**Hand-over after the visit to the facade cleaning contractor**

They wash office fronts from rope and lift, and want a multicopter drone that does it, fed by a hose from their pump set on the ground. They fly the machines with their own crews and repair them in their own workshop. We would build 120 a year.

What they need:

- Water at 200 bar, at least 5 l/min at the nozzle. Their hose is 10 mm outside and 6 mm inside, with an M14 x 1.5 male end. The filled length that hangs from the aircraft weighs 1.65 kg.
- The nozzle at least 200 mm ahead of the propellers, and tilted by the pilot through at least 50 degrees.
- One person lifts it: at most 9 kg with batteries, without hose.
- Packed for the van within 1.2 x 0.7 x 0.65 m, and made ready without tools.
- 15 minutes of washing on a charge. Their chargers take 12-cell packs of 52.8 V. Packs are changed by hand, and the loss of one pack must not bring the aircraft down.
- It works in its own mist and in rain.
- It lands on the level pavement beside the building.
- It senses obstacles on all sides, shows the pilot the view ahead, and keeps its heading beside steel-framed buildings, where a compass is unreliable.
- The pump set listens on 915 MHz for a stop signal, which the aircraft must be able to send.
- Propellers, legs and nozzle are changed on site with hand tools, motors in their workshop.

On our side: we machine, cut and bend sheet, weld and assemble in house. Our usual suppliers cover castings, forgings, mouldings, printed parts in plastic and metal, rubber, composites, springs, coatings, hoses and circuit boards.

---

## What the jet does to the aircraft

At 200 bar water leaves at √(2 × 20 MPa / 1,000 kg/m³) = 200 m/s. A 0.8 mm orifice (0.50 mm²) passes 6.0 l/min and pushes back with 0.10 kg/s × 200 m/s = 20 N.

I design for the full 9 kg that the brief allows, washing kit included. With 1.65 kg of hose it takes off at 10.65 kg, or 104 N: 26.1 N a rotor. Load cases:

- each motor seat: 52 N, twice its share of the weight
- each leg: 88 N, twice its share of the weight without hose
- nozzle mount: 50 N, 2.5 times the recoil
- hose: 16 N
- water parts: 200 bar

## Main choices

| Question | Taken | Rejected | Why it loses |
|---|---|---|---|
| Rotors | four, 533 mm | six, 381 mm | 0.68 m² of disc against 0.89: 14% more ideal hover power, and six arms to fold |
| Packing | folding arms | plug-off arms | power, signal and antenna connectors at every joint, out in the mist |
| Aim | tilting nozzle | pitching the aircraft | it can't hover at 50 degrees |
| Reach | rigid lance | folding lance | the rigid one already packs within 1.2 m |
| Orifice | 0.8 mm | 1.0 mm | 31 N of recoil, a 17 degree lean, and motors with nothing in hand: 1.08 of 1.10 N m |

Four rotors mean that a dead motor brings the aircraft down. It needs a parachute that opens by itself, and closed-off ground below, since low down no parachute opens in time. The contractor has yet to agree to that.

## Rotors and motors

Front motors stand at x 300, y ±355, rear ones at x -305, y ±306. That leaves at least 73 mm between propeller circles.

Over the nozzle's travel, I estimate a pitch moment of 9 N m at most. Shared over four rotors 0.3 m from the centre, that is 7.5 N each, so the hardest-worked one gives 33.6 N. I estimate 0.65 N m at 22.6 N, so hover needs 0.75 and 33.6 N needs 0.97. A 130 rpm/V motor with a stator 9 mm high gives 0.88 N m at 12 A, with 30 W in its winding: 9% too little. So the stator is 12 mm high. It takes three quarters of the turns, in wire a third larger in section, which has about two thirds of the resistance: 15 A gives 1.10 N m for 32 W, 13% over the need. The motor drives the propeller directly, on two 696 bearings. Blades fold on shoulder screws.

## Arms that fold but fly stiff

The arms are carbon tubes, 22 outside and 20 inside. Where the front tube leaves its spigot, 52 N × 242 mm over 331 mm³ gives 38 MPa.

Each arm swings 112 degrees on a 5 mm pin. If the hinge carried flight bending (52 N × 290 mm = 15 N m), its 12.4 mm tongue would need a couple of about 1.2 kN. So a sleeve slides over the joint and locks on two bayonet pins. A foam ring seats them in pockets with 18 N; the hand pushes with 38 N, turns 90 degrees and slides the sleeve away. Disc springs give about 1 N m of friction. A folded front arm needs about 0.43 kg × 9.81 × 0.28 m × sin 18° = 0.36 N m.

## Lance, water path and aim

The lance is a 20 x 18 carbon tube in two clamps 120 mm apart, dipping 10 degrees. With 50 N at the nozzle, the worst section is the lead slot behind the front clamp: 20 N m × 10.5 mm / 1,900 mm⁴ = about 110 MPa. That leaves out the notch at the slot's ends; the tube's strength there must still come from its maker.

Water runs through quick coupling, swivel, manifold, a DN4 hose that lies inside the lance for most of its length, a drilled pivot bolt, the nozzle carrier and the nozzle. It crosses into the carrier between two O-rings, so pressure gives no end thrust. The jet's line passes through the pivot, so recoil hardly loads the servo. Seal friction does: about 25 mm × 1 mm × 20 MPa × 0.1 × 4 mm = 0.2 N m a ring, 0.4 in all. The servo is rated 2 N m and peaks at 3; for continuous duty I count on about 1.

The hose's M14 end alone would need spanners at every job. So a 300 bar quick coupling, locked by hand, sits between swivel and hose: its plug stays on the swivel, its socket on the hose.

## Legs that clear the head

The head reaches 317 mm below the arm tubes. On 220 mm struts the skids would reach only 278 mm, and the aircraft would land on its head. The struts are 340 mm long and lean 22.5 degrees, so the skids lie 120 × cos 22.5° = 111 mm lower. On level ground the head stays 72 mm clear, and the nozzle, aimed lowest, about 50. The centre of mass lies about 190 mm ahead of the skids' rear tips and 140 mm behind the front ones.

Where a strut leaves its plug, 88 N × sin 22.5° × 332 mm over 331 mm³ gives 34 MPa.

## Pieces and how they are made

| Pieces | Material | Process | What it asks of the shape |
|---|---|---|---|
| Hull, deck, nose, roof, pod covers, head | PA12 | laser-sintered, vapour-smoothed | open shells; arm roots and hips point in six directions, which a mould would need slides for |
| Lock sleeves | PA12 | sintered, then bored | round bore for the lathe |
| Hinge forks, arm ends | aluminium 6061-T6 | turned, milled | round bodies with one slot or tongue |
| Tube and lance clamps | aluminium 6061-T6 | milled | one profile, holes from a jig |
| Motor seats, box lid | aluminium 6061-T6 | laser-cut | flat, 3 mm |
| Motor bases, bells | aluminium 6061-T6 | turned | bearing and shaft seats |
| Belly box | ASA | injection-moulded | draft; the mould parts along rim and lance notch |
| Blades | PA6-GF30 | injection-moulded | one mould for each hand |
| Manifold, pivot bolt, nozzle carrier | stainless steel 303 | machined | straight drilled ports |
| Hinge bushes | phosphor bronze | turned | flange on one end |
| Gaskets | closed-cell foam | laser-cut | flat rings |

Among the water parts that we machine, the highest hoop stress that I find is at the manifold's M14 port: 20 MPa × (11² + 7²)/(11² - 7²) = 47 MPa.

Bought: batteries, stators, magnets, bearings, carbon tubes, servo, hoses, swivel, quick coupling, nozzle, camera, ranging, radio and satellite modules.

## Power, signals and keeping them dry

Two 274 Wh packs feed one bus, each through its own ideal diode. If one drops out, the other carries the whole hover current through a contact rated 40 A: 28 A at 52.8 V, and 36 A once the cells are down to 3.5 V. One latch holds both packs: press its button, turn it, pull them out.

Each arm has one braided harness, which passes beside the hinge pin and through the tube to the motor drive. Satellite antennas on the rear pods, 634 mm apart, give the heading without the compass. Six ranging modules look forward, back, left, right, up and down.

Foam 4 mm thick, squeezed to 2.7, seals deck, roof and belly box. The box has a wet room for the manifold and a dry one for the payload board, which drives the servo and sends the pump's stop signal. Boards are varnished.

## Building and repairing it

The hull gets its boards first, then the arms, built up with their motors, then pods, deck, avionics, roof and nose. Legs and kit follow; the kit is pressure-tested before its box is shut. Propellers, coupling, hose and batteries are last.

A leg comes off with its threaded collar, a propeller with two screws, the nozzle with a 14 mm spanner. Motor leads are soldered to the drive. A broken arm tube is bonded to its arm end, so both are changed together, after the harness has been unsoldered at the drive and drawn back.

## Check against the brief

| Target | Verdict |
|---|---|
| 120 a year | not shown: moulds only for box, blades and rubber feet, but the machining and sintering hours for each aircraft have to be added up |
| 200 bar, 5 l/min | to be tested: 6.0 l/min in theory, and 5 needs a discharge coefficient of 0.83 |
| Nozzle 200 mm ahead of propellers | met: 247 mm at the lowest aim |
| 50 degrees of tilt | met: 60 |
| 1.65 kg of hose | to be tested: at 10.65 kg the hardest-worked rotor needs 0.97 N m, and its motor holds 1.10 |
| 9 kg without hose | to be weighed: about 8.2 kg by adding up the pieces; parachute and stronger lance mount must stay within the 0.8 kg left |
| Packed 1.2 x 0.7 x 0.65 m, no tools | met: about 1.0 x 0.6 x 0.60 m; arms, packs and hose coupling go by hand |
| 15 minutes | to be tested: I estimate 1.2 kW at 9.2 kg, so 10.65 kg takes 1.2 kW × (10.65/9.2)^1.5 = 1.5 kW, and 80% of 548 Wh gives about 17 |
| 52.8 V packs, changed by hand | met: 12 cells each, behind one hand latch; how their chargers connect to the pack's contact slots is a question for the contractor |
| Loss of one pack | to be tested; each pack's contact is rated for the whole hover current, but the leads are sized for 28 A, and their heating at 36 A must be worked out first |
| Mist and rain | to be tested |
| Landing on level pavement | met: it stands on its skids, with the head 72 mm clear and the nozzle, aimed lowest, about 50 |
| Obstacles, view ahead, heading | fitted; to be tested beside steel frames, and the ranging also before glass and in the jet's mist |
| Pump stop | fitted; range to be tested |
| Repairs | met: two screws, a collar or a spanner on site; a motor is unsoldered in the workshop |

Weak spots:

- **Parachute.** Missed: a dead motor brings the aircraft down, and nothing slows it. Still to be worked out are a trigger that also stops the rotors, lines anchored in the hull instead of the roof, and a place clear of the satellite antennas and the upward ranging module. It has 50 mm of packed height, and shares 0.8 kg with the lance mount.
- **Lance mount.** I estimate that box and lance liners yield from about 18 N pushed up at the head. By the same estimate the nozzle mount, aimed low, takes about 29 N, not 50: above the jet's steady 20 N, but short of its load case, which also has to cover the jolt when the jet starts. The front clamp hangs on the 3 mm lid, 98 mm ahead of the bracket. How lid, box and liners are to be strengthened until they hold 50 N at the nozzle has still to be worked out. Until then a landing more than 6 degrees nose down, which sets the head down first, can damage them. With the nozzle aimed lowest, about 4.5 degrees are enough, so it must be raised before landing.
- **Mass.** The 8.2 kg is a sum of pieces and wire, with both halves of the coupling, so the first aircraft must be weighed. Motors and flight time are worked out for 9 + 1.65 = 10.65 kg; beyond that neither holds.
- **Upward aim.** Against 20 N of recoil the aircraft, which weighs 80 to 104 N, leans 11 to 14 degrees nose down, so the jet stops 1 to 4 degrees below level. It can't wash the underside of ledges. I have to ask the contractor whether they need that; if so, the head must let the nozzle tilt further up.

The model that follows has neither the parachute nor the stronger lance mount yet. I hold back its release for both.

design.py (build123d, millimetres) builds the pieces and their assembly, and ends with product, the parts list, where each made piece names the folder of its shop programs. Its other words: bodies: what moves as one, the first standing still; joins: how the copies of a body hold; joints: a tree, each at 0 in the pose drawn; stops: copies that meet at the end of a range; loops: pins that close a linkage; springs: their two ends; order: each copy with the way it comes from, and how far; show: about six seconds of the product at work; yearly: how many are made in a year; spec: the ratings, loads, sizes and flows of such a product; drives: what moves each axis; tools: tool points with their payload; balances: it walks, flies, swims or balances; harnesses: wires and cables with their ends, holds and runs, cut to length; tolerances: datums, sizes and fits that matter, by piece. Part 1 of 4:

FILE: design.py
"""Hose-fed facade washing quadcopter: folding airframe, belly box, lance and aiming nozzle."""
import math
from collections import namedtuple
from functools import cache

from build123d import *


CUT = Mode.SUBTRACT
SIDES = (1, -1)  # left, right
PILOT, SMALL_PILOT = 2.3, 1.7  # for thread-forming screws 2.9 and 2.2
BOARD = 1.6

# Aircraft: origin in the plane of the arm tubes, nose toward +x. It hovers on its hose.
HOVER = 900
CRAFT = Pos(0, 0, HOVER)

# Body. A row is one level of a shell: z, tail x, nose x, width, corner radius.
BELLY, RIM, DECK_TOP, ROOF, ROOF_SEAM, ROOF_TOP = -40, 14, 16, 105, 118, 123
HULL = [(BELLY, -106, 108, 88, 16), (-33, -117, 117, 108, 22), (-16, -124, 122, 126, 26), (RIM, -126, 124, 138, 24)]
HULL_ROOM = [(BELLY + 2.5, -106, 108, 89, 16), (-32, -115, 115, 104, 20), (-16, -121.5, 119.5, 121, 24), (RIM + 1, -123.5, 121.5, 133, 22)]
FLOOR = HULL_ROOM[0][0]
WALL = 2
TRAY = [(ROOF, -122, 128, 146, 16), (ROOF + 3, -124, 131, 152, 18), (ROOF_SEAM, -124, 131, 152, 18)]
CROWN = [(ROOF_SEAM - 1, -125.5, 132.5, 155, 19.5), (ROOF_TOP - 1.4, -125.5, 132.5, 155, 19.5), (ROOF_TOP, -121, 127, 146, 18)]
FOAM, FOAM_GAP = 4, 2.7  # gaskets, free and squeezed; drawn free, with half of the squeeze in each face
NOSE = [(DECK_TOP, 69, 104, 124, 48), (34, 70, 100, 124, 46), (88, 70, 98, 122, 45), (96, 72, 110, 128, 54), (ROOF - 0.3, 73, 116, 128, 60)]  # z, half width, x of the corner, x and half width of the front
TAIL, BULKHEAD, SPINE = -122, 40, 26
DECK_SCREWS = [(x, s * 59) for x in (-92, -30, 28, 90) for s in SIDES]
TRAY_SCREWS = [(-104, 0), (-50, 0), (BULKHEAD + 6, 60.5), (BULKHEAD + 6, -60.5)]
COVER_SCREWS = [(x, s * 66) for x in (-106, -64, 64, 110) for s in SIDES]
NOSE_SCREWS = [(BULKHEAD + 11, z) for z in (26, 88)]
TAPE_W, TAPE, TAPE_GAP, KERB = 4, 3, 2, 1.6  # the nose cover's sealing tape, free and squeezed, and the wall that backs it
CABLE_WELL = (70, 87, -46, 46)  # through deck and roof tray
TIE_X, TIE_Y, TIE_Z = 70, 46, -8  # arm harnesses in the hull
PORT, SOCKET_H, PLUG_H, PLUG_L = (4, 30), 8.5, 12.5, 20  # M8 payload socket in the belly and its angled plug
DRAINS = [(x, s * 40.5) for x in (-84, -42, 0, 48) for s in SIDES]  # one for each bay of the hull
RACK_FEET = [(x, s * 60) for x in (14, 79) for s in SIDES]
BEACON, COMPASS = (30, -50, 160), (98, -55, 172)  # the compass stands 125 from the nearest battery contact
PANE = (64, 16, 1)  # over the upward ranging module

# Batteries and their latch
PACK_L, PACK_W, PACK_H, PACK_Y = BULKHEAD - TAIL, 60, 88, 44
CONTACT_Z, CONTACT_PITCH = 68, 26
CONTACT_W, CONTACT_H, CONTACT_SEAL = 20, 12, 3  # window in the bulkhead and width of its gasket
RAIL_W, RAIL_H, RAIL_LEAD = 5, 3, 14
LATCH_Z, LATCH_T, LATCH_PEG = 62, 9.5, 8.5
CATCH_AT, CATCH_D, CATCH_L, BUTTON_D, BUTTON_H, CATCH_TRAVEL = (0, -12), 10, 9, 6, 3, 3.2  # sprung button that locks the shut latch
CATCH_SPRING_D, CATCH_WIRE, CATCH_SPRING_L = 6.5, 0.6, 10.5

# Arms. Hinge coordinates: x along the arm, the pin along z, folding toward +y.
Arm = namedtuple("Arm", "name x y heading roll reach spin phase stow")
ARMS = [Arm("front left", 155, 104, 60, 18, 290, -1, 60, 30), Arm("front right", 155, -104, -60, 180 - 18, 290, 1, -15, -30),
        Arm("rear left", -155, 100, 126, 180 + 6, 255, 1, 55, -18), Arm("rear right", -155, -100, -126, -6, 255, -1, 36, 18)]  # roll of the pins
FOLD, PIN_Y, PIN_D, PIN_L, KNUCKLE = 112, 6, 5, 22, 12
FORK_GAP, TONGUE, WIRE_GAP, WIRE_BORE, BUSH_D = 16, 12.4, 6.4, 15, 7
DISC_PACK = 1.05  # disc springs on both sides of the tongue press with 680 N: about 1 N m of friction keeps a folded arm
BUSH_BORE, PIN_GRIP = 5.06, 0.03  # the bore closes by half of its play when the bush is pressed in
FORK_SEAT, FORK_END, FORK_SCREW_X, FORK_SCREW_Y = -26, -46, -35, 13.7
STUB = [(FORK_SEAT, 0, 0, 15.1, 15), (-44, 0.5, -2.5, 17, 16), (-64, 5, -8, 24, 21), (-86, 17, -13, 33, 24), (-104, 27, -14, 27, 20)]  # x, sweep, drop, half width, half height
STUB_ROOM = [(-50, 1.4, -3.9, 14, 12.6), (-64, 4.5, -8, 19.5, 17), (-86, 14, -13, 25.5, 20), (-98, 19, -14, 20, 17)]
TUBE_D, TUBE_BORE, TUBE_START, BUNG_T = 22, 20, 23, 6
SPIGOT_BORE, KEY_D, KEY_L, KEY_X = 14, 2, 4, 36  # pins that clock the bonded tubes
LOCK_TURN, LOCK_TRAVEL, LUG_X, LUG_TIP, LUG_L = 90, 42, -15, 15.7, 6  # bayonet
LOCK_POCKET, LOCK_PUSH, CUSHION, CUSHION_GAP = 1.1, 1.5, 6, 4.8  # the cushion seats the pins in pockets with 18 N: push with 38 N, then turn to unlock
# Turned outlines: (diameter, place along the axis)
FORK = [(21, FORK_END), (22, FORK_END + 0.5), (22, FORK_SEAT), (35, FORK_SEAT), (35, -24), (27.9, -24), (27.9, 6.5), (26.9, 7)]
ARM_END = [(26.9, -KNUCKLE), (27.9, 0.5 - KNUCKLE), (27.9, TUBE_START - 0.5), (26.9, TUBE_START), (19.9, TUBE_START), (19.9, 47), (18.9, 48)]
BUSH = [(6.6, -TONGUE / 2), (BUSH_D + 0.04, 0.4 - TONGUE / 2), (BUSH_D + 0.04, 0), (10, 0), (10, (FORK_GAP - TONGUE) / 2 - DISC_PACK)]  # the two bushes meet, and bear the springs' force
SLEEVE_START, SLEEVE_STEP = FORK[4][1] + CUSHION_GAP, TUBE_START + LOCK_PUSH
SLEEVE = [(35, SLEEVE_START), (36, SLEEVE_START + 0.5), (36, -12), (38, -10), (38, 18), (31, 29.2)]
SLEEVE_BORE = [(28.8, SLEEVE_START), (28, SLEEVE_START + 0.6), (28, SLEEVE_STEP), (22.4, SLEEVE_STEP), (22.4, 25.5), (25.2, 25.5), (25.2, 28.1), (22.4, 28.1), (22.4, SLEEVE[-1][1])]

# Pods: origin on the motor's axis at the height of the tube, x outward.
POD_D, SEAT_Z, PLATE = 66, -23, 3
SEAT_TOP = SEAT_Z + PLATE
CLAMP_X0, CLAMP_X1, CLAMP_D, CLAMP_FOOT, EAR_W, EAR_TOP, EAR_Z, SLIT = -44, -26, 28, 20, 14, 22, 17.5, 2.5
EAR_X = (CLAMP_X0 + 3.5, CLAMP_X1 - 3.5)
POD_KEY = (-38.5, 0)  # a screw through the clamp's foot enters the tube and sets the rotor's axis
FOOT_SCREWS = [(POD_KEY[0], s * 6) for s in SIDES]
MOTOR_SCREWS = [(15 * math.cos(math.radians(a)), 15 * math.sin(math.radians(a))) for a in range(45, 360, 90)]  # four M3 on a 30 circle
DRIVE_SCREWS = [(-15, 18), (-15, -18), (17, 17), (17, -17)]
POD_SCREWS = [(0, s * 27.5) for s in SIDES]
PHASE_X, PHASE_PITCH, WIRE_HOLE = 23.5, 6, 2.1
BULK_X, BULK_Y, LAMP_X = 17.1, 4.4, 26.7  # the drive's two upright capacitors and its row of LEDs
SHIM = 0.8
DRIVE_Z = SEAT_TOP + SHIM  # on shims that limit the squeeze of its thermal pad
TOWER_X, TOWER_TOP, CAP_Z, CAP_SEAT, LENS_X = 13, 28, 25, 30, 27.5
POD = [(-13, 0, POD_D / 2), (-9, 2, 30), (-4, 8, 23.5), (3, 12, 19.5), (14, TOWER_X, 18), (CAP_Z, TOWER_X, 17)]  # z, centre, radius

# Motors, 60 x 12 stator, 24 slots, 28 poles
STATOR_D, STATOR_BORE, STATOR_Z, STATOR_H, SLOTS, POLES = 60, 36, -38.5, 12, 24, 28
BEARING_Z, BEARING_SEAT = (-41, -31), 14.99  # two 696 bearings, 6 x 15 x 5, in N7 seats; the shaft slides in them
BELL_Z, RING_BORE = -47, 63.6
BASE = [(19, -41), (20, -40.5), (20, STATOR_Z), (35, STATOR_Z), (35.95, STATOR_Z + 0.5), (35.95, STATOR_Z + STATOR_H), (38, STATOR_Z + STATOR_H), (38, SEAT_Z), (18, SEAT_Z), (18, -21.3), (17.4, -21)]
BASE_BORE = [(15.6, -41), (BEARING_SEAT, -40.7), (BEARING_SEAT, -36), (13, -36), (13, -31), (BEARING_SEAT, -31), (BEARING_SEAT, -21.3), (15.6, -21)]
BASE_VENTS = [(13.5, 0), (0, 13.5), (-13.5, 0), (0, -13.5)]
BELL = [(29, BELL_Z), (30, -44.5), (58, -44.5), (POD_D, -41.5), (POD_D, -41), (RING_BORE - 0.05, -41), (RING_BORE - 0.05, STATOR_Z - 0.4), (62.8, STATOR_Z)]
BELL_BORE = [(7, BELL_Z), (7, -42), (56, -42), (60.6, -40), (60.6, STATOR_Z)]
BELL_VENTS = [(21.5 * math.cos(math.radians(a)), 21.5 * math.sin(math.radians(a))) for a in range(0, 360, 45)]
RING = [(POD_D, -41), (POD_D, -24.5)]
SHAFT = [(5.3, -50), (5.95, -49.6), (5.95, BELL_Z + 0.2), (7.04, BELL_Z + 0.5), (7.04, -42), (8.5, -42), (8.5, -41), (5.99, -41), (5.99, -25.7), (5.6, -25.5)]

# Folding propellers, 533 x 254
PROP_D, PROP_PITCH, BLADE_PIVOT, BLADE_FOLD, BLADE_SWING = 533, 254, 20, 85, (-140, 120)
HUB_T, ROOT_T, BLADE_EDGE = 6, 4.5, 0.9
HUB_Z = BELL_Z - HUB_T
BLADE_Z = HUB_Z - 1 - ROOT_T / 2
ROOT_SCREWS, PLATE_EYE = [(s * BLADE_PIVOT, 0) for s in SIDES], 5.05  # reamed, so that the plate shares the pull of the blades
ROOT_POSITION = 0.05  # zone of the hub's threads and the plate's eyes: any plate fits any hub
HUB_SCREWS = [(0, s * 10.5) for s in SIDES]
BLADE = [(8, 17, 4, 0), (14, 17.5, 4, 0), (24, 23, 4, 0.2), (42, 38, 4, 0.68), (66, 48, 4, 0.95), (100, 46, 3.6, 1), (140, 39, 3, 1),
         (180, 31, 2.4, 1), (215, 23, 1.9, 1), (236, 16, 1.5, 1), (PROP_D / 2 - BLADE_PIVOT, 8, 1.2, 1)]  # span, chord, thickness, share of the pitch angle

# Legs: origin at the socket's mouth, z up the strut.
LEG_AT, LEG_LEAN, LEG_L, LEG_SEAT, LEG_PIN_Z = (-2, 93, -48), 22.5, 357, 14, 24  # the skids stand 72 below the head
SKID_D, SKID_L, FOOT_L, FOOT_BORE, FOOT_RIBS = 16, 324, 72, 15.6, 4
LEG_SLOT, LEG_FLARE = 3.1, 1.2  # a leg that stands on the cross pin is too far out for its collar's thread to catch
TEE_SEAT, LEG_KEY_Z, TEE_KEY_Z = 12, -18, 30
LOCK_D, LOCK_PITCH = 30, 1.5  # the collar's thread M30 x 1.5
HIP = [(LEG_SEAT, 0, 17, 17.1), (30, 6, 19, 24), (50, 12, 21, 28), (59, 15, 18, 22)]  # z, inward shift, half length, half width
HIP_ROOM = [(42, 10, 16, 22), (50, 12, 17.5, 24), (55, 13.6, 16, 21)]
SOCKET = [(28, 0), (LOCK_D, 1), (LOCK_D, 9), (27.6, 9), (27.6, 12), (32, 12), (32, LEG_SEAT), (24, LEG_SEAT), (24, 37.5), (23, 38)]
SOCKET_BORE = [(19, 0), (18, 0.5), (18, 38)]
PLUG = [(18.9, -25), (19.9, -24), (19.9, -3), (27, -3), (27, 0), (17.94, 0), (17.94, 33), (16.5, 34)]
STRUT_L = LEG_L - TEE_SEAT + PLUG[2][1]
COLLAR = [(27, -12), (35, -6), (35, 10.5), (34, 11)]
COLLAR_BORE = [(22.3, -12), (22.3, -3), (28, -3), (28, -2), (30.4, -2), (30.4, 1), (LOCK_D, 1), (LOCK_D, 11)]

# Boards: sockets by reference, in each board's coordinates
POWER_SIZE, POWER_Z = (120, 76), -28
POWER_SCREWS = [(a * 55, b * 33) for a in SIDES for b in SIDES] + [(36, 0), (-42, 0)]
POWER_SOCKETS = {"J1": (50, 16.5), "J2": (50, -16.5), "J3": (38, 31), "J4": (38, -31), "J5": (-38, 31), "J6": (-38, -31), "J7": (22, 32), "J8": (22, -32),
                 "J9": (-22, 32), "J10": (-22, -32), "J11": (20, 0), "J12": (4, 4), "J13": (47.5, 32), "J14": (47.5, -32), "J15": (13, 18)}
FLIGHT_SIZE, FLIGHT_X, FLIGHT_Z = (112, 74), 60, 61
FLIGHT_SCREWS = [(a * 51, b * 32) for a in SIDES for b in SIDES]
FLIGHT_SOCKETS = {"J1": (0, -30), "J2": (20, -30), "J3": (-20, -30), "J4": (35, -30), "J5": (-36, -30), "J6": (38, 30), "J7": (23, 30),
                  "J8": (8, 30), "J9": (-8, 30), "J10": (-23, 30), "J11": (-38, 30), "J12": (-46, 6), "J13": (46, 8), "J14": (46, -12), "J15": (-44, 19)}
DRIVE_SOCKETS = {"J1": (-5, 0), "J2": (-18.5, 0), "J3": (PHASE_X, 0)}
PAYLOAD_SIZE, PAYLOAD_AT = (68, 33), (-17, 29.5, 10)
PAYLOAD_SCREWS = [(a * 30.5, b * 13) for a in SIDES for b in SIDES]
PAYLOAD_SOCKETS = {"J1": (-18, -11), "J2": (-3, -12), "J3": (8, -12)}
PAYLOAD_NETS = "+24V CANH GND CANL"  # the order of an M8 plug to CiA 303
PACK_VOLTS, HOVER_AMPS, DRIVE_AMPS = 52.8, 7, 12  # into a drive: in hover at the takeoff mass, and at its rated torque
MOTOR_KV, PHASE_AMPS = 130, 15  # rpm a volt; the current that a drive allows its motor without end, 32 W in the winding
RATED_TORQUE = round(PHASE_AMPS * 30 / (math.pi * MOTOR_KV), 2)
POWER_LINK = "MOTOR1 MOTOR2 MOTOR3 MOTOR4 TELEMETRY GND CANH CANL VOLTAGE CURRENT1 CURRENT2 PACK1 PACK2 GND"
FLIGHT_PORTS = dict.fromkeys(FLIGHT_SOCKETS, "+5V_RANGE CANH CANL GND") | {  # DroneCAN pin order
    "J1": POWER_LINK, "J3": "+5V_RADIO RADIO_TX RADIO_RX GND", "J4": "+5V_NAV RTK_TX RTK_RX GND", "J5": "+5V_CORE SCK MISO MOSI SELECT GND", "J10": "+12V_WET BEACON",
    "J12": "+12V_WET FAN", "J13": "+12V_VISION VISION_TX VISION_RX GND", "J14": "+12V GND", "J15": "+5V_NAV CANH CANL GND"}
FAN_SCREWS = [(a * 16, b * 16) for a in SIDES for b in SIDES]  # 40 mm fan
VISION_H, VISION_PLUG_Z, SINK_W, SINK_H, FAN_H = 11, 8.5, 40, 14, 10
HEAT_PLATE, FAN_LEAD = (68, 48, 1.5), (-28, 11)  # wall between the dry bay and the wet duct, and the fan lead's potted hole
SINK_Z = VISION_H + HEAT_PLATE[2]
DUCT_W, DUCT_H, DUCT_WALL = 62, 41.2, 1.8  # inside; only the sink and the sealed fan stand in the outside air
MODULE_X, MODULE_Z, MODULE_SCREW_Y = 86, -25, 36  # radio ahead, satellite receiver behind
IMU_AT, DAMPER_H, CAMERA_AT = (103, -30), 6, (112, 0, 27)
DAMPERS = [(a * 8, b * 9.5) for a in SIDES for b in SIDES]
RANGER, RANGER_LONG, RANGER_SHORT = 10, 108, 56
RANGER_Z = ROOF + WALL + 1 + RANGER / 2
RANGERS = [Pos(129, 0, RANGER_Z), Pos(0, 74, RANGER_Z) * Rot(0, 0, 90), Pos(-122, 0, RANGER_Z) * Rot(0, 0, 180), Pos(0, -74, RANGER_Z) * Rot(0, 0, -90)]
CHIN = (98, 45, BELLY)  # the downward module looks past the lance and ahead of the box
UP_RANGER, DOWN_RANGER = Pos(-24, 0, ROOF_TOP - WALL - 0.3) * Rot(0, -90, 0), Pos(CHIN) * Rot(0, 0, 90) * Rot(0, 90, 0)

# Washing kit: origin on the lance's axis, x along it.
KIT_AT, KIT_DIP = (26, 0, -128), 10
KIT_ON_CRAFT = Pos(KIT_AT) * Rot(0, KIT_DIP, 0)
BOX_TAIL, BOX_KINK, BOX_NOSE, BOX_W, BOX_TAIL_W, BOX_FLOOR, BOX_RISE, LID_Z = -163, -117, 35, 102, 64, -92, 12, 15
BOX_RIM, BOX_DRAFT = LID_Z - FOAM_GAP, 0.01  # taper for the mould
BOX_R = 1.5 * WALL  # outside corners; the inside ones have half a wall
NOTCH_LEAN = 4  # flanks of the lance's notch, along which the mould's halves shut
STATIONS, SADDLE_T, SADDLE_W, CAP_H, LINER_D, LINER_BORE = (-94, 26), 12, 95, 14, 22, 20.2  # lance clamps
CAP_SCREW_Y, LID_SCREW_Y, BOX_SCREW_Z = 16, 33, 7
PAD_LENGTHS, PAD_Y, PAD_TOP = (6, 14.4), SADDLE_W / 2 + 0.05, BOX_RIM - 2  # behind the box's screws, at each clamp
BRACKET_X, BRACKET_D, GLAND_AT = -72, 52, (-34, -30)
BRACKET_FOOT = (KIT_ON_CRAFT * Pos(BRACKET_X, 0, LID_Z + PLATE)).position
BRACKET_H = BELLY - BRACKET_FOOT.Z
BRACKET = [(BRACKET_D, -63), (BRACKET_D, -3), (76, -3), (76, 0)]
BRACKET_BORE = [(20, -63), (20, -49), (48, -49), (48, 0)]
BELLY_SCREWS = [(a * 23, b * 23) for a in SIDES for b in SIDES]
HANGER_SCREWS = [(a * 6, b * 17) for a in SIDES for b in SIDES]
LANCE_D, LANCE_TAIL, LANCE_TIP = 20, -112, 756
HEAD_KEY_X, HEAD_KEY_D = 746, 4  # a peg of the head enters the lance
MANIFOLD_W, MANIFOLD_PORT, MANIFOLD_FOOT = 22, -46, -68
LINE_D, LINE_BORE, HOSE_D, SWIVEL_D, SWIVEL_L, COUPLING_L, HOSE_END_L = 9, 4, 10, 19, 30, 52, 21
LINE_STUD, SWIVEL_STUD, HOSE_STUD, NOZZLE_STUD = 8, 12, 14, 9.5  # the first two to ISO 9974
LINE_END_D, FERRULE_D = 12, 11.5  # the line's straight end passes through the lance and its slot
# At 200 bar the orifice gives 6 l/min and 20 N of recoil, 9 N m of pitch at most: over the whole aim each rotor stays between 9 and 34 N, and the lean under 15 degrees.
BAR, ORIFICE = 200, 0.8
HEAD = [(756, 28, 28, 12), (764, 53, 38, 9), (786, 53, 38, 8), (822, 53, 36, 8), (825, 49, 32, 8)]  # x, width, height, corner radius
HEAD_ROOM = [(757.5, 24, 22, 9), (766.5, 49.4, 34, 9), (822.8, 49.4, 29, 4)]
NECK_X, NECK_SCREWS, HEAD_SCREWS = 736, [(x, s * 14) for x in (741, 751) for s in SIDES], [(808, s * 14) for s in SIDES]
SERVO_AT, SERVO_EARS = (785, -2.5, 0), [(x, s * 5) for x in (-34.85, 14.65) for s in SIDES]  # standard servo
PIVOT_AT, CRANK, LINK_Y, AIM, FEED_SLOPE = (780, 0, -40), 13, -19.1, (-40, 20), 20
LINK_L = math.hypot(SERVO_AT[0] - PIVOT_AT[0], PIVOT_AT[2])
CARRIER_W, CARRIER_NOSE, CARRIER_BORE, CARRIER_SEAT, BOLT_HEAD, INLET_Y, INLET_FLAT = 20, 18, 8.1, 11.99, 22, 18, 8
BOLT_END, CHEEK_Y, CHEEK_R, CUP_Y = -18.2, (-16.1, 29.5), 14.5, 25.5  # the bolt has a journal in each cheek
BOLT = [(7.3, BOLT_END), (7.99, BOLT_END + 0.5), (7.99, 10), (9.2, 10), (9.2, 10.5), (BOLT_HEAD, 10.5), (BOLT_HEAD, CUP_Y - 0.5), (BOLT_HEAD - 1, CUP_Y),
        (7.99, CUP_Y), (7.99, CHEEK_Y[1] - 0.5), (7.3, CHEEK_Y[1])]
BOLT_GROOVES = [(7.6, CHEEK_Y[0] - 0.9, CHEEK_Y[0]), (6.5, -5, -3.5), (6.5, -1.75, 1.75), (6.5, 3.5, 5)]  # circlip, O-ring 6.2 x 1 of 90 Shore, water, O-ring
GLAND = [(9, 6.5), (CARRIER_BORE, 5.3), (CARRIER_BORE, 2.8), (9, 1.6), (9, -1.6), (CARRIER_BORE, -2.8)]  # lead-in, and a relief that takes the O-ring past the outlet
WHIP_AT = Pos(767, 0, 21) * Rot(0, -KIT_DIP, 0)


# ---------------------------------------------------------------- features
def block(x0, x1, y0, y1, z0, z1, mode=Mode.ADD, at=Location()):
    add(at * Pos(min(x0, x1), min(y0, y1), min(z0, z1)) * Solid.make_box(abs(x1 - x0), abs(y1 - y0), abs(z1 - z0)), mode=mode)


def rod(d, a, b, mode=Mode.ADD, at=Location()):
    way = Vector(b) - Vector(a)
    add(at * Solid.make_cylinder(d / 2, way.length, Plane(a, z_dir=way)), mode=mode)


def posts(d, points, z0, z1, mode=Mode.ADD, at=Location()):
    add([at * Pos(x, y, z0) * Solid.make_cylinder(d / 2, z1 - z0) for x, y in points], mode=mode)


def disc(d, z0, z1, mode=Mode.ADD, at=Location()):
    posts(d, [(0, 0)], z0, z1, mode, at)


def half_section(outside, bore=0, along=Axis.Z):
    """The sketch that a turned piece is revolved from; bore is a diameter or an outline."""
    inside = bore if isinstance(bore, list) else [(bore, outside[0][1]), (bore, outside[-1][1])]
    corners = [(d / 2, h) if along == Axis.Z else (h, d / 2) for d, h in outside + inside[::-1]]
    with BuildSketch(Plane.XZ) as section:
        Polygon(*corners, align=None)
    return section.sketch


def rounded(plane, length, width, r):
    with BuildSketch(plane) as section:
        RectangleRounded(length, width, r)
    return section.sketch


def oval(plane, a, b):
    with BuildSketch(plane) as section:
        Ellipse(a, b) if a != b else Circle(a)
    return section.sketch


def level(z, tail, nose, width, r, inset=0):
    return rounded(Plane(((tail + nose) / 2, 0, z)), nose - tail - 2 * inset, width - 2 * inset, r - inset)


def turned(outside, bore=0, along=Axis.Z):
    with BuildPart() as piece:
        revolve(half_section(outside, bore, along), along)
    return piece.part


def ring(d, bore, length):
    return turned([(d, 0), (d, length)], bore)


def bearing_section(d, bore, width, edge=0.2):
    return [(d - 2 * edge, 0), (d, edge), (d, width - edge), (d - 2 * edge, width)], [(bore + 2 * edge, 0), (bore, edge), (bore, width - edge), (bore + 2 * edge, width)]


def bearing_ring(d, bore, width):
    return turned(*bearing_section(d, bore, width))


def make_motor_bearing(outer):
    """One ring of a 696 bearing: the row of balls goes with the inner ring and runs in the outer ring's groove."""
    with BuildPart() as race:
        revolve(half_section(*(bearing_section(15, 9.3, 5) if outer else bearing_section(8.9, 6, 5))), Axis.Z)
        with Locations((0, 0, 2.5)):
            Torus(5.2, 1.25 if outer else 1.19, mode=CUT if outer else Mode.ADD)
    return race.part


def ranger_windows(at, length):
    """Two lens holes and the infrared window, through the wall before a ranging module."""
    for s in SIDES:
        rod(7, (-0.2, s * (length / 2 - 6), 0), (5, s * (length / 2 - 6), 0), CUT, at)
    block(-0.2, 5, -9, 9, -3, 3, CUT, at)


def gasket(outer, inner):
    with BuildPart() as foam:
        extrude(outer, FOAM)
        extrude(inner, FOAM, mode=CUT)
    return foam.part


def keyed_tube(length, *holes):
    """Carbon tube with a line of holes on its +x side: (diameter, place)."""
    with BuildPart() as tube:
        add(ring(TUBE_D, TUBE_BORE, length))
        for d, z in holes:
            rod(d, (0, 0, z), (TUBE_D, 0, z), CUT)
    return tube.part


def mirrored_outline(plane, half):
    with BuildSketch(plane) as outline:
        Polygon(*[(x, -y) for x, y in half], *half[::-1], align=None)
    return outline.sketch


def hinge_on_craft(arm):
    return Pos(arm.x, arm.y) * Rot(0, 0, arm.heading) * Rot(arm.roll, 0, 0)


def leg_on_craft(side):
    return Pos(LEG_AT[0], side * LEG_AT[1], LEG_AT[2]) * Rot(side * LEG_LEAN, 0, 0)


# ---------------------------------------------------------------- body
def make_centre_frame():
    belly = [(BRACKET_FOOT.X + x, y) for x, y in BELLY_SCREWS]
    modules = [(a * MODULE_X, b * MODULE_SCREW_Y) for a in SIDES for b in SIDES]
    chin = rounded(Plane(CHIN), RANGER_SHORT + 4.4, RANGER + 4.4, 3)
    with BuildPart() as fittings:  # ribs, bosses and tie bridges
        for x in (-14, 14):
            block(x - 1, x + 1, -70, 70, BELLY, RIM - 0.5)
            block(x - 1, x + 1, -50, 50, FLOOR + 5, RIM, CUT)
        block(-120, MODULE_X - 20, -1, 1, BELLY, FLOOR + 5)
        posts(8, DECK_SCREWS, BELLY, RIM - 3)
        for x, y in DECK_SCREWS:
            block(x - 1, x + 1, y, math.copysign(70, y), BELLY, RIM - 3.5)
        posts(6, POWER_SCREWS, BELLY, POWER_Z)
        posts(6, modules, BELLY, MODULE_Z)
        posts(10, belly, BELLY, BELLY + 9)
        for x, _ in belly[::2]:  # the kit hangs on two beams from wall to wall
            block(x - 4.5, x + 4.5, -70, 70, BELLY, BELLY + 9)
        for a in SIDES:
            block(a * (MODULE_X + 20), a * 126, -66, 66, RIM - 6, RIM - 2.5)  # beam between the left and the right arm's root
            block(a * 116, a * 126, -26, 26, -18, RIM - 3)
            for b in SIDES:
                block(a * (TIE_X - 5), a * (TIE_X + 5), b * (TIE_Y + 3), b * 70, TIE_Z - 1.5, TIE_Z + 1.5)
                block(a * (TIE_X - 2.5), a * (TIE_X + 2.5), b * (TIE_Y + 6), b * (TIE_Y + 9), TIE_Z - 2, TIE_Z + 2, CUT)
        loft([level(max(row[0], BELLY + 1), *row[1:], inset=0.6) for row in HULL], mode=Mode.INTERSECT)
    with BuildPart() as frame:
        loft([level(*row) for row in HULL])
        extrude(chin, 22)
        for stub, hip, mode in ((STUB, HIP, Mode.ADD), (STUB_ROOM, HIP_ROOM, CUT)):
            for arm in ARMS:
                root = Pos(arm.x, arm.y) * Rot(0, 0, arm.heading)
                inward = math.copysign(1, arm.x * arm.y)
                loft([root * oval(Plane((x, inward * y, z), (0, 1, 0), (1, 0, 0)), a, b) for x, y, z, a, b in stub], mode=mode)
            for s in SIDES:
                loft([leg_on_craft(s) * oval(Plane((0, -s * y, z)), a, b) for z, y, a, b in hip], mode=mode)
        loft([level(*row) for row in HULL_ROOM], mode=CUT)
        add(fittings.part)
        extrude(chin, RANGER + WALL)
        add(Pos(0, 0, RIM - FOAM_GAP) * gasket(level(0, *HULL[-1][1:], inset=-0.4), level(0, *HULL[-1][1:], inset=4.6)), mode=CUT)  # seat of the deck's gasket, open to the inside
        for arm in ARMS:
            at = hinge_on_craft(arm)
            add(at * turned([(WIRE_BORE + 1, STUB_ROOM[0][0] - 2), (WIRE_BORE + 1, FORK_END - 0.5), (22.2, FORK_END - 0.5), (22.2, FORK_SEAT - 0.6), (24.4, FORK_SEAT + 0.5)], along=Axis.X), mode=CUT)
            rod(3.4, (FORK_SCREW_X, -20, 0), (FORK_SCREW_X, 20, 0), CUT, at)
            for s in SIDES:
                rod(6.6, (FORK_SCREW_X, s * FORK_SCREW_Y, 0), (FORK_SCREW_X, s * 22, 0), CUT, at)
        for s in SIDES:
            add(leg_on_craft(s) * turned([(26.4, LEG_SEAT - 0.5), (24.2, LEG_SEAT + 0.6), (24.2, SOCKET[-1][1] + 0.5)]), mode=CUT)
            rod(3.1, (-25, 0, LEG_PIN_Z), (25, 0, LEG_PIN_Z), CUT, leg_on_craft(s))
        posts(PILOT, DECK_SCREWS, RIM - 13, RIM, CUT)
        posts(SMALL_PILOT, POWER_SCREWS + modules, POWER_Z - 6.5, MODULE_Z, CUT)
        posts(4, belly, BELLY, BELLY + 7.5, CUT)  # heat-set inserts M3
        posts(8.2, [PORT], BELLY, FLOOR + 1, CUT)
        posts(3, DRAINS, BELLY, FLOOR + 1, CUT)
        block(-RANGER, 1, -RANGER_SHORT / 2 - 0.2, RANGER_SHORT / 2 + 0.2, -RANGER / 2 - 0.2, RANGER / 2 + 0.2, CUT, DOWN_RANGER)
        rod(8, (0, 0, 0), (-RANGER - 8, 0, 0), CUT, DOWN_RANGER)
    return frame.part


def make_deck_gasket():
    return gasket(level(0, *HULL[-1][1:], inset=0.3), level(0, *HULL[-1][1:], inset=3))


def make_deck():
    with BuildPart() as deck:
        add(nose_body(WALL + TAPE_GAP))  # bulkhead, and the kerb behind the nose cover's seal
        with BuildPart(mode=CUT):
            add(nose_body(WALL + TAPE_GAP + KERB))
            block(0, BULKHEAD + WALL, -80, 80, RIM, ROOF + 1, CUT)
        block(0, BULKHEAD, -80, 80, RIM, ROOF + 1, CUT)
        block(BULKHEAD + TAPE_W + 1, 140, -80, 80, DECK_TOP + TAPE_W + 0.5, ROOF + 1, CUT)
        extrude(level(*HULL[-1]), DECK_TOP - RIM)
        block(TAIL, BULKHEAD, -SPINE / 2, SPINE / 2, DECK_TOP, ROOF)
        block(TAIL + WALL, BULKHEAD, 1.6 - SPINE / 2, SPINE / 2 - 1.6, RIM, ROOF, CUT)
        for x, y in TRAY_SCREWS[:2]:
            block(x - 4, x + 4, -SPINE / 2, SPINE / 2, ROOF - 11, ROOF)
        for s in SIDES:
            rail = [(TAIL + 8, 0.6), (TAIL + 8 + RAIL_LEAD, RAIL_W / 2), (BULKHEAD, RAIL_W / 2)]  # battery rail with a pointed nose
            extrude(mirrored_outline(Plane((0, s * PACK_Y, DECK_TOP)), rail), RAIL_H)
            for (x, z), top in zip(NOSE_SCREWS, (31, ROOF)):
                block(BULKHEAD + WALL, x + 4, s * 57, s * 64.5, z - 10, top)
                rod(7, (x, s * 60, z), (x, s * 66.5, z))
                rod(PILOT, (x, s * 58.5, z), (x, s * 67, z), CUT)
            block(0, WALL, -CONTACT_W / 2, CONTACT_W / 2, -CONTACT_H / 2, CONTACT_H / 2, CUT, Pos(BULKHEAD, s * PACK_Y, CONTACT_Z))
            for z in (CONTACT_Z - CONTACT_PITCH / 2, CONTACT_Z + CONTACT_PITCH / 2):
                rod(6, (BULKHEAD + WALL, s * PACK_Y, z), (BULKHEAD + 7, s * PACK_Y, z))
                rod(SMALL_PILOT, (BULKHEAD + 1, s * PACK_Y, z), (BULKHEAD + 7, s * PACK_Y, z), CUT)
        for y, z in FLIGHT_SCREWS:
            rod(6, (BULKHEAD + WALL, y, FLIGHT_Z + z), (FLIGHT_X, y, FLIGHT_Z + z))
            rod(SMALL_PILOT, (FLIGHT_X - 7, y, FLIGHT_Z + z), (FLIGHT_X, y, FLIGHT_Z + z), CUT)
        posts(PILOT, TRAY_SCREWS, ROOF - 9, ROOF, CUT)
        posts(9.5, DECK_SCREWS, RIM - 3, RIM)
        posts(6.5, DECK_SCREWS, RIM - 1, DECK_TOP, CUT)
        posts(3.2, DECK_SCREWS, RIM - 3, RIM, CUT)
        block(BULKHEAD + WALL, FLIGHT_X, -40, 40, RIM, DECK_TOP, CUT)
        block(*CABLE_WELL, RIM, DECK_TOP, CUT)
        rod(11, (TAIL + 1, 0, LATCH_Z), (TAIL + 11, 0, LATCH_Z))
        rod(5, (TAIL, 0, LATCH_Z), (TAIL + 9.5, 0, LATCH_Z), CUT)  # heat-set insert M4
        rod(4.5, (TAIL - 2, 0, LATCH_Z + LATCH_PEG), (TAIL, 0, LATCH_Z + LATCH_PEG))  # the latch's stop
        catch = Pos(TAIL, 0, LATCH_Z + CATCH_AT[1]) * Rot(0, 90, 0)
        disc(CATCH_D + 3.6, 1, CATCH_L + CATCH_TRAVEL + 1.6, at=catch)
        disc(CATCH_D + 0.6, 0, CATCH_L + CATCH_TRAVEL, CUT, catch)
        x, _, z = CAMERA_AT
        block(x, x + 2.5, -14, 14, DECK_TOP, z + 10)
        rod(12.4, (x, 0, z), (x + 3, 0, z), CUT)
        for s in SIDES:
            rod(2.4, (x, s * 9.5, z), (x + 3, s * 9.5, z), CUT)
        posts(3.1, DAMPERS, RIM, DECK_TOP, CUT, Pos(*IMU_AT))
    return deck.part


def nose_level(z, side, corner, front, face, inset=0):
    half = [(BULKHEAD + 0.3 - inset, side - inset), (corner - 0.4 * inset, side - inset), (front - inset, face - 0.4 * inset)]
    with BuildSketch(Plane.XY.offset(z)) as section:
        Polygon(*[(x, -y) for x, y in half], *half[::-1], align=None)
        fillet(section.vertices().sort_by(Axis.X)[2:], 12 - inset)
    return section.sketch


@cache
def nose_body(inset):
    with BuildPart() as body:
        loft([nose_level(*row, inset=inset) for row in [*NOSE[:-1], (ROOF, *NOSE[-1][1:])]], ruled=True)
    return body.part


def make_nose_seal():
    """One turn of tape over the deck's kerb, the bulkhead's edges and the tray's kerb"""
    squeeze = (TAPE - TAPE_GAP) / 2
    with BuildPart() as seal:
        add(nose_body(WALL - squeeze))
        add(nose_body(WALL + TAPE_GAP + squeeze), mode=CUT)
        block(0, BULKHEAD + 0.5, -80, 80, RIM, ROOF + 1, CUT)
        block(BULKHEAD + 0.5 + TAPE_W, 140, -80, 80, DECK_TOP + TAPE_W, ROOF - TAPE_W, CUT)
    return seal.part


def make_nose_cover():
    plate, mouth = FLIGHT_X + BOARD + SINK_Z, SINK_W / 2 - 0.8
    with BuildPart() as duct:
        extrude(rounded(Plane((plate + FOAM_GAP, 0, FLIGHT_Z), (0, 1, 0), (1, 0, 0)), DUCT_W + 2 * DUCT_WALL, DUCT_H + 2 * DUCT_WALL, 2), NOSE[2][3] - plate - FOAM_GAP)
        block(plate, 130, -DUCT_W / 2, DUCT_W / 2, FLIGHT_Z - DUCT_H / 2, FLIGHT_Z + DUCT_H / 2, CUT)
        for s in SIDES:  # walls between inlet and outlets
            block(plate + SINK_H + FAN_H + 0.6, NOSE[2][3], s * mouth, s * (mouth + KERB), FLIGHT_Z - DUCT_H / 2, FLIGHT_Z + DUCT_H / 2)
    with BuildPart() as cover:
        loft([nose_level(*row) for row in NOSE], ruled=True)
        loft([nose_level(*row, inset=WALL) for row in NOSE], ruled=True, mode=CUT)
        add(duct.part)
        rod(20, (122.2, 0, CAMERA_AT[2]), (131, 0, CAMERA_AT[2]))  # camera hood
        rod(12.6, (118, 0, CAMERA_AT[2]), (131, 0, CAMERA_AT[2]), CUT)
        for k in range(7):  # the lowest slots drain the duct
            z = FLIGHT_Z - DUCT_H / 2 + 6 * k
            block(115, 130, -mouth, mouth, z, z + 2.5, CUT)  # air inlet
            for s in SIDES:
                block(115, 130, s * (mouth + KERB + 1), s * DUCT_W / 2, z, z + 2.5, CUT)  # air outlets
        for s in SIDES:
            extrude(rounded(Plane((64, s * 69.4, 60), (1, 0, 0), (0, s, 0)), 22, 48, 3), 2, mode=CUT)  # side panel
            for x, z in NOSE_SCREWS:
                rod(9, (x, s * 66.5, z), (x, s * 69, z))
                rod(3.2, (x, s * 66, z), (x, s * 72, z), CUT)
                rod(6.2, (x, s * 68.5, z), (x, s * 72, z), CUT)
    return cover.part


def make_roof_tray():
    with BuildPart() as kerb:  # behind the nose cover's seal
        add(nose_body(WALL + TAPE_GAP))
        add(nose_body(WALL + TAPE_GAP + KERB), mode=CUT)
        block(BULKHEAD + TAPE_W + 1.2, 140, -80, 80, ROOF - TAPE_W - 0.5, ROOF + 1, Mode.INTERSECT)
    x0, x1, y0, y1 = CABLE_WELL
    with BuildPart() as tray:
        loft([level(*row) for row in TRAY], ruled=True)
        loft([level(ROOF + WALL, *TRAY[0][1:], inset=1), level(*TRAY[1], inset=WALL), level(*TRAY[2], inset=WALL)], ruled=True, mode=CUT)
        posts(7, COVER_SCREWS, ROOF + 1, ROOF_SEAM)
        posts(PILOT, COVER_SCREWS, ROOF + WALL, ROOF_SEAM, CUT)
        posts(3.2, TRAY_SCREWS, ROOF, ROOF + WALL, CUT)
        add(kerb.part)
        block(x0 - KERB, x1 + KERB, y0 - KERB, y1 + KERB, ROOF + 1, ROOF + 2 * WALL)  # upstand round the well
        block(*CABLE_WELL, ROOF, ROOF + 2 * WALL, CUT)
        posts(2, [(x, s * 68) for x in (-92, 30) for s in SIDES], ROOF, ROOF + WALL, CUT)  # weep holes over the battery bays
        for at in RANGERS:
            for s in SIDES:  # cradles
                block(-RANGER, -0.5, s * (RANGER_LONG / 2 - 8), s * (RANGER_LONG / 2 + 2), -RANGER / 2 - 1.5, -RANGER / 2, at=at)
                block(-RANGER, 0.5, s * (RANGER_LONG / 2 + 0.3), s * (RANGER_LONG / 2 + 2), -RANGER / 2, 2, at=at)
            ranger_windows(at, RANGER_LONG)
        for s in SIDES:
            block(-RANGER - 4, -RANGER + 3, s * 20, s * (RANGER_SHORT / 2 + 2), -7, 7, at=UP_RANGER)
        block(-RANGER, 0, -RANGER_SHORT / 2 - 0.3, RANGER_SHORT / 2 + 0.3, -5.3, 5.3, CUT, UP_RANGER)
    return tray.part


def make_roof_gasket():
    return gasket(level(0, *TRAY[2][1:]), level(0, *TRAY[2][1:], inset=WALL))


def make_roof_pane():
    with BuildPart() as pane:
        extrude(rounded(Plane.XY, PANE[1], PANE[0], 3), PANE[2])
    return pane.part


def make_top_cover():
    with BuildPart() as cover:
        loft([level(*row) for row in CROWN], ruled=True)
        for z, inset in ((ROOF_SEAM + FOAM_GAP, -0.4), (ROOF_TOP - WALL, 3)):  # the skirt laps over gasket and tray
            extrude(level(z, *TRAY[2][1:], inset=inset), -5, mode=CUT)
        posts(7.4, [BEACON[:2]], ROOF_TOP, ROOF_TOP + 3)  # upstand round the beacon's lead
        posts(9, COVER_SCREWS, ROOF_SEAM, ROOF_TOP - 1)
        for s in SIDES:  # ribs
            block(-106, 110, s * 35, s * 37, ROOF_SEAM + 0.3, ROOF_TOP - 1)
        for x, y in COVER_SCREWS[::2]:
            block(x - 1, x + 1, -y, y, ROOF_SEAM + 0.3, ROOF_TOP - 1)
        posts(6.2, COVER_SCREWS, ROOF_SEAM + WALL, ROOF_TOP, CUT)
        posts(3.2, COVER_SCREWS + RACK_FEET, ROOF_SEAM, ROOF_TOP, CUT)
        posts(5, [BEACON[:2]], ROOF_SEAM, ROOF_TOP + 3, CUT)
        ranger_windows(UP_RANGER, RANGER_SHORT)
        extrude(rounded(Plane((UP_RANGER.position.X, 0, ROOF_TOP)), PANE[1] + 0.6, PANE[0] + 0.6, 3.3), -PANE[2], mode=CUT)
        posts(8, [COMPASS[:2]], ROOF_SEAM, ROOF_TOP, CUT)  # grommet of the compass lead
    return cover.part


def make_top_rack():
    x, y, z = BEACON
    with BuildPart() as rack:
        posts(14, RACK_FEET, ROOF_TOP, ROOF_TOP + 12)
        for s in SIDES:
            rod(11, (RACK_FEET[0][0], s * 60, ROOF_TOP + 9), (-4, s * 47, 202))  # hoop
            rod(7, (8, s * 55.5, 150), (112, s * 55, 168))  # rail
            rod(9, (RACK_FEET[2][0], s * 60, ROOF_TOP + 9), (80, s * 55, 167))
        rod(12, (-4, -54, 202), (-4, 54, 202))
        rod(8, (79.5, -58, 144), (79.5, 58, 144))
        posts(38, [(x, y)], z - 5, z)
        posts(12, [(x, y)], ROOF_TOP, z)
        posts(8, [(x, y)], ROOF_TOP, ROOF_TOP + 3.5, CUT)
        rod(11, (74, -55, 161.4), (104, -55, 166.6))
        add(Pos(COMPASS) * turned([(10, -8), (10, 0)]))  # compass stem
        disc(4, -16, 0, CUT, Pos(COMPASS))
        disc(6.2, -4.5, 0, CUT, Pos(COMPASS))
        posts(5, [(x, y)], ROOF_TOP, z, CUT)
        posts(PILOT, RACK_FEET, ROOF_TOP, ROOF_TOP + 9, CUT)
    return rack.part


def make_beacon():
    return turned([(36, 0), (36, 9), (33, 10), (33, 12), (36, 13), (35, 26), (28, 31), (12, 32), (10, 37)])


def make_compass():
    return turned([(5.4, -4), (6, -3.7), (6, 0), (10, 0), (20, 3), (20, 18), (14, 23)])


def make_battery():
    """Origin in the middle of the front face's lower edge."""
    z = CONTACT_Z - DECK_TOP
    with BuildPart() as pack:
        block(-PACK_L, 0, -PACK_W / 2, PACK_W / 2, 0, PACK_H)
        fillet(pack.edges(), 4)
        groove = RAIL_W / 2 + 0.3
        extrude(mirrored_outline(Plane.XY, [(6 - PACK_L, groove), (-RAIL_LEAD, groove), (0, groove + 3)]), RAIL_H + 0.4, mode=CUT)
        extrude(rounded(Plane((0, 0, z), (0, 1, 0), (1, 0, 0)), CONTACT_W + 2 * CONTACT_SEAL + 2, CONTACT_H + 2 * CONTACT_SEAL + 2, 3), -FOAM_GAP, mode=CUT)  # seat of the contact's gasket
        for y in (-6, 0, 6):
            block(-9, 0, y - 0.5, y + 0.5, z - 4.5, z + 4.5, CUT)
        for s in SIDES:
            extrude(rounded(Plane((-85, s * (PACK_W / 2 - 0.5), 51), (1, 0, 0), (0, s, 0)), 46, 30, 2), 1, mode=CUT)  # label recess
            block(-22, -21, s * (PACK_W / 2 - 0.6), s * PACK_W, 0, PACK_H, CUT)  # seam of the end cap
        for x, height in ((-PACK_L, 18), (3 - PACK_L, 28)):  # pocket with a lip that two fingers hook behind
            extrude(rounded(Plane((x, 0, 8 + height / 2), (0, 1, 0), (1, 0, 0)), 42, height, 4), 18 - PACK_L - x, mode=CUT)
        rod(9, (-PACK_L, 0, 72), (1 - PACK_L, 0, 72), CUT)  # gauge button
    return pack.part


def make_battery_contact():
    with BuildPart() as contact:
        block(0, 13, -9.7, 9.7, -5.7, 5.7)
        block(7, 9, -4, 4, -CONTACT_PITCH / 2 - 3, CONTACT_PITCH / 2 + 3)
        for y in (-6, 0, 6):
            block(-8, 0, y - 0.5, y + 0.5, -4, 4)
        for s in SIDES:
            rod(2.4, (7, 0, s * CONTACT_PITCH / 2), (9, 0, s * CONTACT_PITCH / 2), CUT)
    return contact.part


def make_contact_gasket():
    return gasket(rounded(Plane.XY, CONTACT_H + 2 * CONTACT_SEAL, CONTACT_W + 2 * CONTACT_SEAL, 3), rounded(Plane.XY, CONTACT_H, CONTACT_W, 0.5))


def make_latch_catch():
    seat = CATCH_SPRING_L - CATCH_L - CATCH_TRAVEL
    return turned([(CATCH_D - 1, -CATCH_L), (CATCH_D, 0.5 - CATCH_L), (CATCH_D, 0), (BUTTON_D, 0), (BUTTON_D, BUTTON_H - 0.8), (BUTTON_D - 1.6, BUTTON_H)],
                  [(CATCH_SPRING_D + 0.5, -CATCH_L), (CATCH_SPRING_D + 0.5, seat), (0, seat), (0, BUTTON_H)])


def make_catch_spring():
    return ring(CATCH_SPRING_D, CATCH_SPRING_D - 2 * CATCH_WIRE, CATCH_SPRING_L)


def make_battery_latch():
    with BuildPart() as latch:
        with BuildSketch():
            SlotOverall(56, 20)
            Circle(13)
        extrude(amount=5)
        with BuildSketch():
            SlotOverall(52, 6)
            Circle(7)
        extrude(amount=LATCH_T)
        disc(5.3, 0, LATCH_T, CUT)
        with BuildSketch():
            SlotArc(Edge.make_circle(LATCH_PEG, start_angle=1.5, end_angle=88.5), 5.1)
        extrude(amount=2.4, mode=CUT)
        with BuildSketch():  # the catch springs into this notch only when the latch is fully shut
            with Locations((0, CATCH_AT[1] - 2)):
                SlotCenterToCenter(4, BUTTON_D + 0.8, rotation=90)
        extrude(amount=5, mode=CUT)
        posts(15, [(0, CATCH_AT[1] - 3)], BUTTON_H - 0.8, 5, CUT)  # room for the fingertip
    return latch.part


# ---------------------------------------------------------------- avionics
def bare_board(size, screws, others=()):
    with BuildPart() as board:
        extrude(rounded(Plane.XY, *size, 3), BOARD)
        posts(2.7, screws, 0, BOARD, CUT)
        for d, points in others:
            posts(d, points, 0, BOARD, CUT)
    return board.part


def make_power_board():
    return bare_board(POWER_SIZE, POWER_SCREWS, [(9, [PORT])])


def make_flight_board():
    return bare_board(FLIGHT_SIZE, FLIGHT_SCREWS, [(3.2, FAN_SCREWS)])


def make_payload_board():
    return bare_board(PAYLOAD_SIZE, PAYLOAD_SCREWS)


def drive_outline():
    with BuildSketch() as outline:
        Circle(29)
        with Locations((3, 0)):
            Rectangle(54, 46, mode=Mode.INTERSECT)
        with Locations(*DRIVE_SCREWS):
            Circle(1.35, mode=CUT)
    return outline.sketch

def make_motor_drive():
    with BuildPart() as board:
        extrude(drive_outline(), BOARD)
        for ref, count in (("J1", 2), ("J3", 3)):
            posts(WIRE_HOLE, [(0, (k - (count - 1) / 2) * PHASE_PITCH) for k in range(count)], 0, BOARD, CUT, Pos(*DRIVE_SOCKETS[ref]))
    return board.part


def make_drive_pad():
    with BuildPart() as pad:
        extrude(drive_outline(), 1)
        block(PHASE_X - 3.5, 30, -10, 10, 0, 1, CUT)
        block(BULK_X - 3.3, 30, -BULK_Y - 1.6, BULK_Y + 1.6, 0, 1, CUT)
        disc(18, 0, 1, CUT)
        posts(5.6, DRIVE_SCREWS, 0, 1, CUT)
    return pad.part


def make_ranger(length):
    """Stereo pair and infrared rangefinder, looking along +x from its face."""
    with BuildPart() as ranger:
        block(-RANGER, 0, -length / 2, length / 2, -RANGER / 2, RANGER / 2)
        for s in SIDES:
            rod(5, (-0.6, s * (length / 2 - 6), 0), (0, s * (length / 2 - 6), 0), CUT)
            rod(3, (-0.6, s * 4, 0), (0, s * 4, 0), CUT)
    return ranger.part


def make_shielded_module():
    """Radio or satellite receiver, with two U.FL and two JST GH sockets."""
    with BuildPart() as module:
        extrude(rounded(Plane.XY, 36, 2 * MODULE_SCREW_Y + 8, 3), BOARD)
        block(-8, 16, -28, 28, BOARD, 6)
        for y in (0, -10):
            block(-15.1, -10.9, y - 4.1, y + 4.1, BOARD, BOARD + 4)
        posts(2, [(-13, s * 20) for s in SIDES], BOARD, BOARD + 1.2)
        posts(2.4, [(0, s * MODULE_SCREW_Y) for s in SIDES], 0, BOARD, CUT)
    return module.part


def make_vision_computer():
    with BuildPart() as module:
        extrude(rounded(Plane.XY.offset(6), 52, 42, 2), BOARD)
        block(-11, 11, -11, 11, 6 + BOARD, VISION_H - 0.85)
        posts(5.5, FAN_SCREWS, 0, VISION_H)
        posts(3, FAN_SCREWS, 0, VISION_H, CUT)
        for s, y in ((1, 0), (-1, 0), (-1, -13)):  # sockets: flight board, camera, radio
            block(s * 21.5, s * 26, y - 5, y + 5, VISION_PLUG_Z - 2.1, VISION_PLUG_Z + 2.1)
    return module.part


def make_chip_pad():
    with BuildPart() as pad:
        extrude(rounded(Plane.XY, 22, 22, 1), 1)
    return pad.part


def sink_outline():
    """Extruded section: a base, two screw ribs and four fins."""
    points = [(-SINK_W / 2, SINK_H), (-SINK_W / 2, 0), (SINK_W / 2, 0), (SINK_W / 2, SINK_H)]
    for k in range(5):
        y = 12.4 - 5.2 * k
        points += [(y, SINK_H), (y, 3.5), (y - 4, 3.5), (y - 4, SINK_H)]
    return points


def make_heat_sink():
    with BuildPart() as sink:
        with BuildSketch(Plane.YZ):
            Polygon(*sink_outline(), align=None)
        extrude(amount=SINK_W / 2, both=True)
        posts(3.4, FAN_SCREWS, 0, SINK_H, CUT)
    return sink.part


def make_heat_plate():
    with BuildPart() as plate:
        extrude(rounded(Plane.XY, *HEAT_PLATE[:2], 3), HEAT_PLATE[2])
        posts(3.4, FAN_SCREWS + [FAN_LEAD], 0, HEAT_PLATE[2], CUT)
    return plate.part


def make_duct_gasket():
    return gasket(rounded(Plane.XY, DUCT_W + 5, DUCT_H + 5, 2.5), rounded(Plane.XY, DUCT_W - 0.8, DUCT_H - 0.8, 0.5))


def make_fan():
    with BuildPart() as fan:
        extrude(rounded(Plane.XY, SINK_W, SINK_W, 3), FAN_H)
        disc(37.4, 0, FAN_H, CUT)
        disc(21, 0, FAN_H - 1)
        for a in range(0, 360, 120):
            block(9, 19.3, -1, 1, 0, 2, at=Rot(0, 0, a))
        for k in range(7):
            block(9, 17.6, -4, 4, -0.4, 0.4, at=Pos(0, 0, 5.8) * Rot(0, 0, k * 360 / 7) * Rot(35, 0, 0))
        posts(3.5, FAN_SCREWS, 0, FAN_H, CUT)
    return fan.part


def make_inertial_carrier():
    with BuildPart() as carrier:
        extrude(rounded(Plane.XY, 25, 28, 3), PLATE)
        posts(3.1, DAMPERS, 0, PLATE, CUT)
    return carrier.part


def make_inertial_unit():
    with BuildPart() as unit:
        extrude(rounded(Plane.XY, 22, 14, 2), 8)
    return unit.part


def make_damper():
    """Its two heads button through the deck and the carrier."""
    top = DAMPER_H + PLATE
    return turned([(2.5, -3.5), (4.4, -WALL), (3, -WALL), (3, 0), (6, 0), (7, DAMPER_H / 2), (6, DAMPER_H), (3, DAMPER_H), (3, top), (4.4, top), (2.5, top + 1.5)])


def make_pilot_camera():
    with BuildPart() as camera:
        block(-10, 0, -12, 12, -9.5, 9.5)
        rod(12, (0, 0, 0), (17, 0, 0))
        rod(8, (16.3, 0, 0), (17, 0, 0), CUT)
        for s in SIDES:
            rod(2, (-5, s * 9.5, 0), (0, s * 9.5, 0), CUT)
    return camera.part
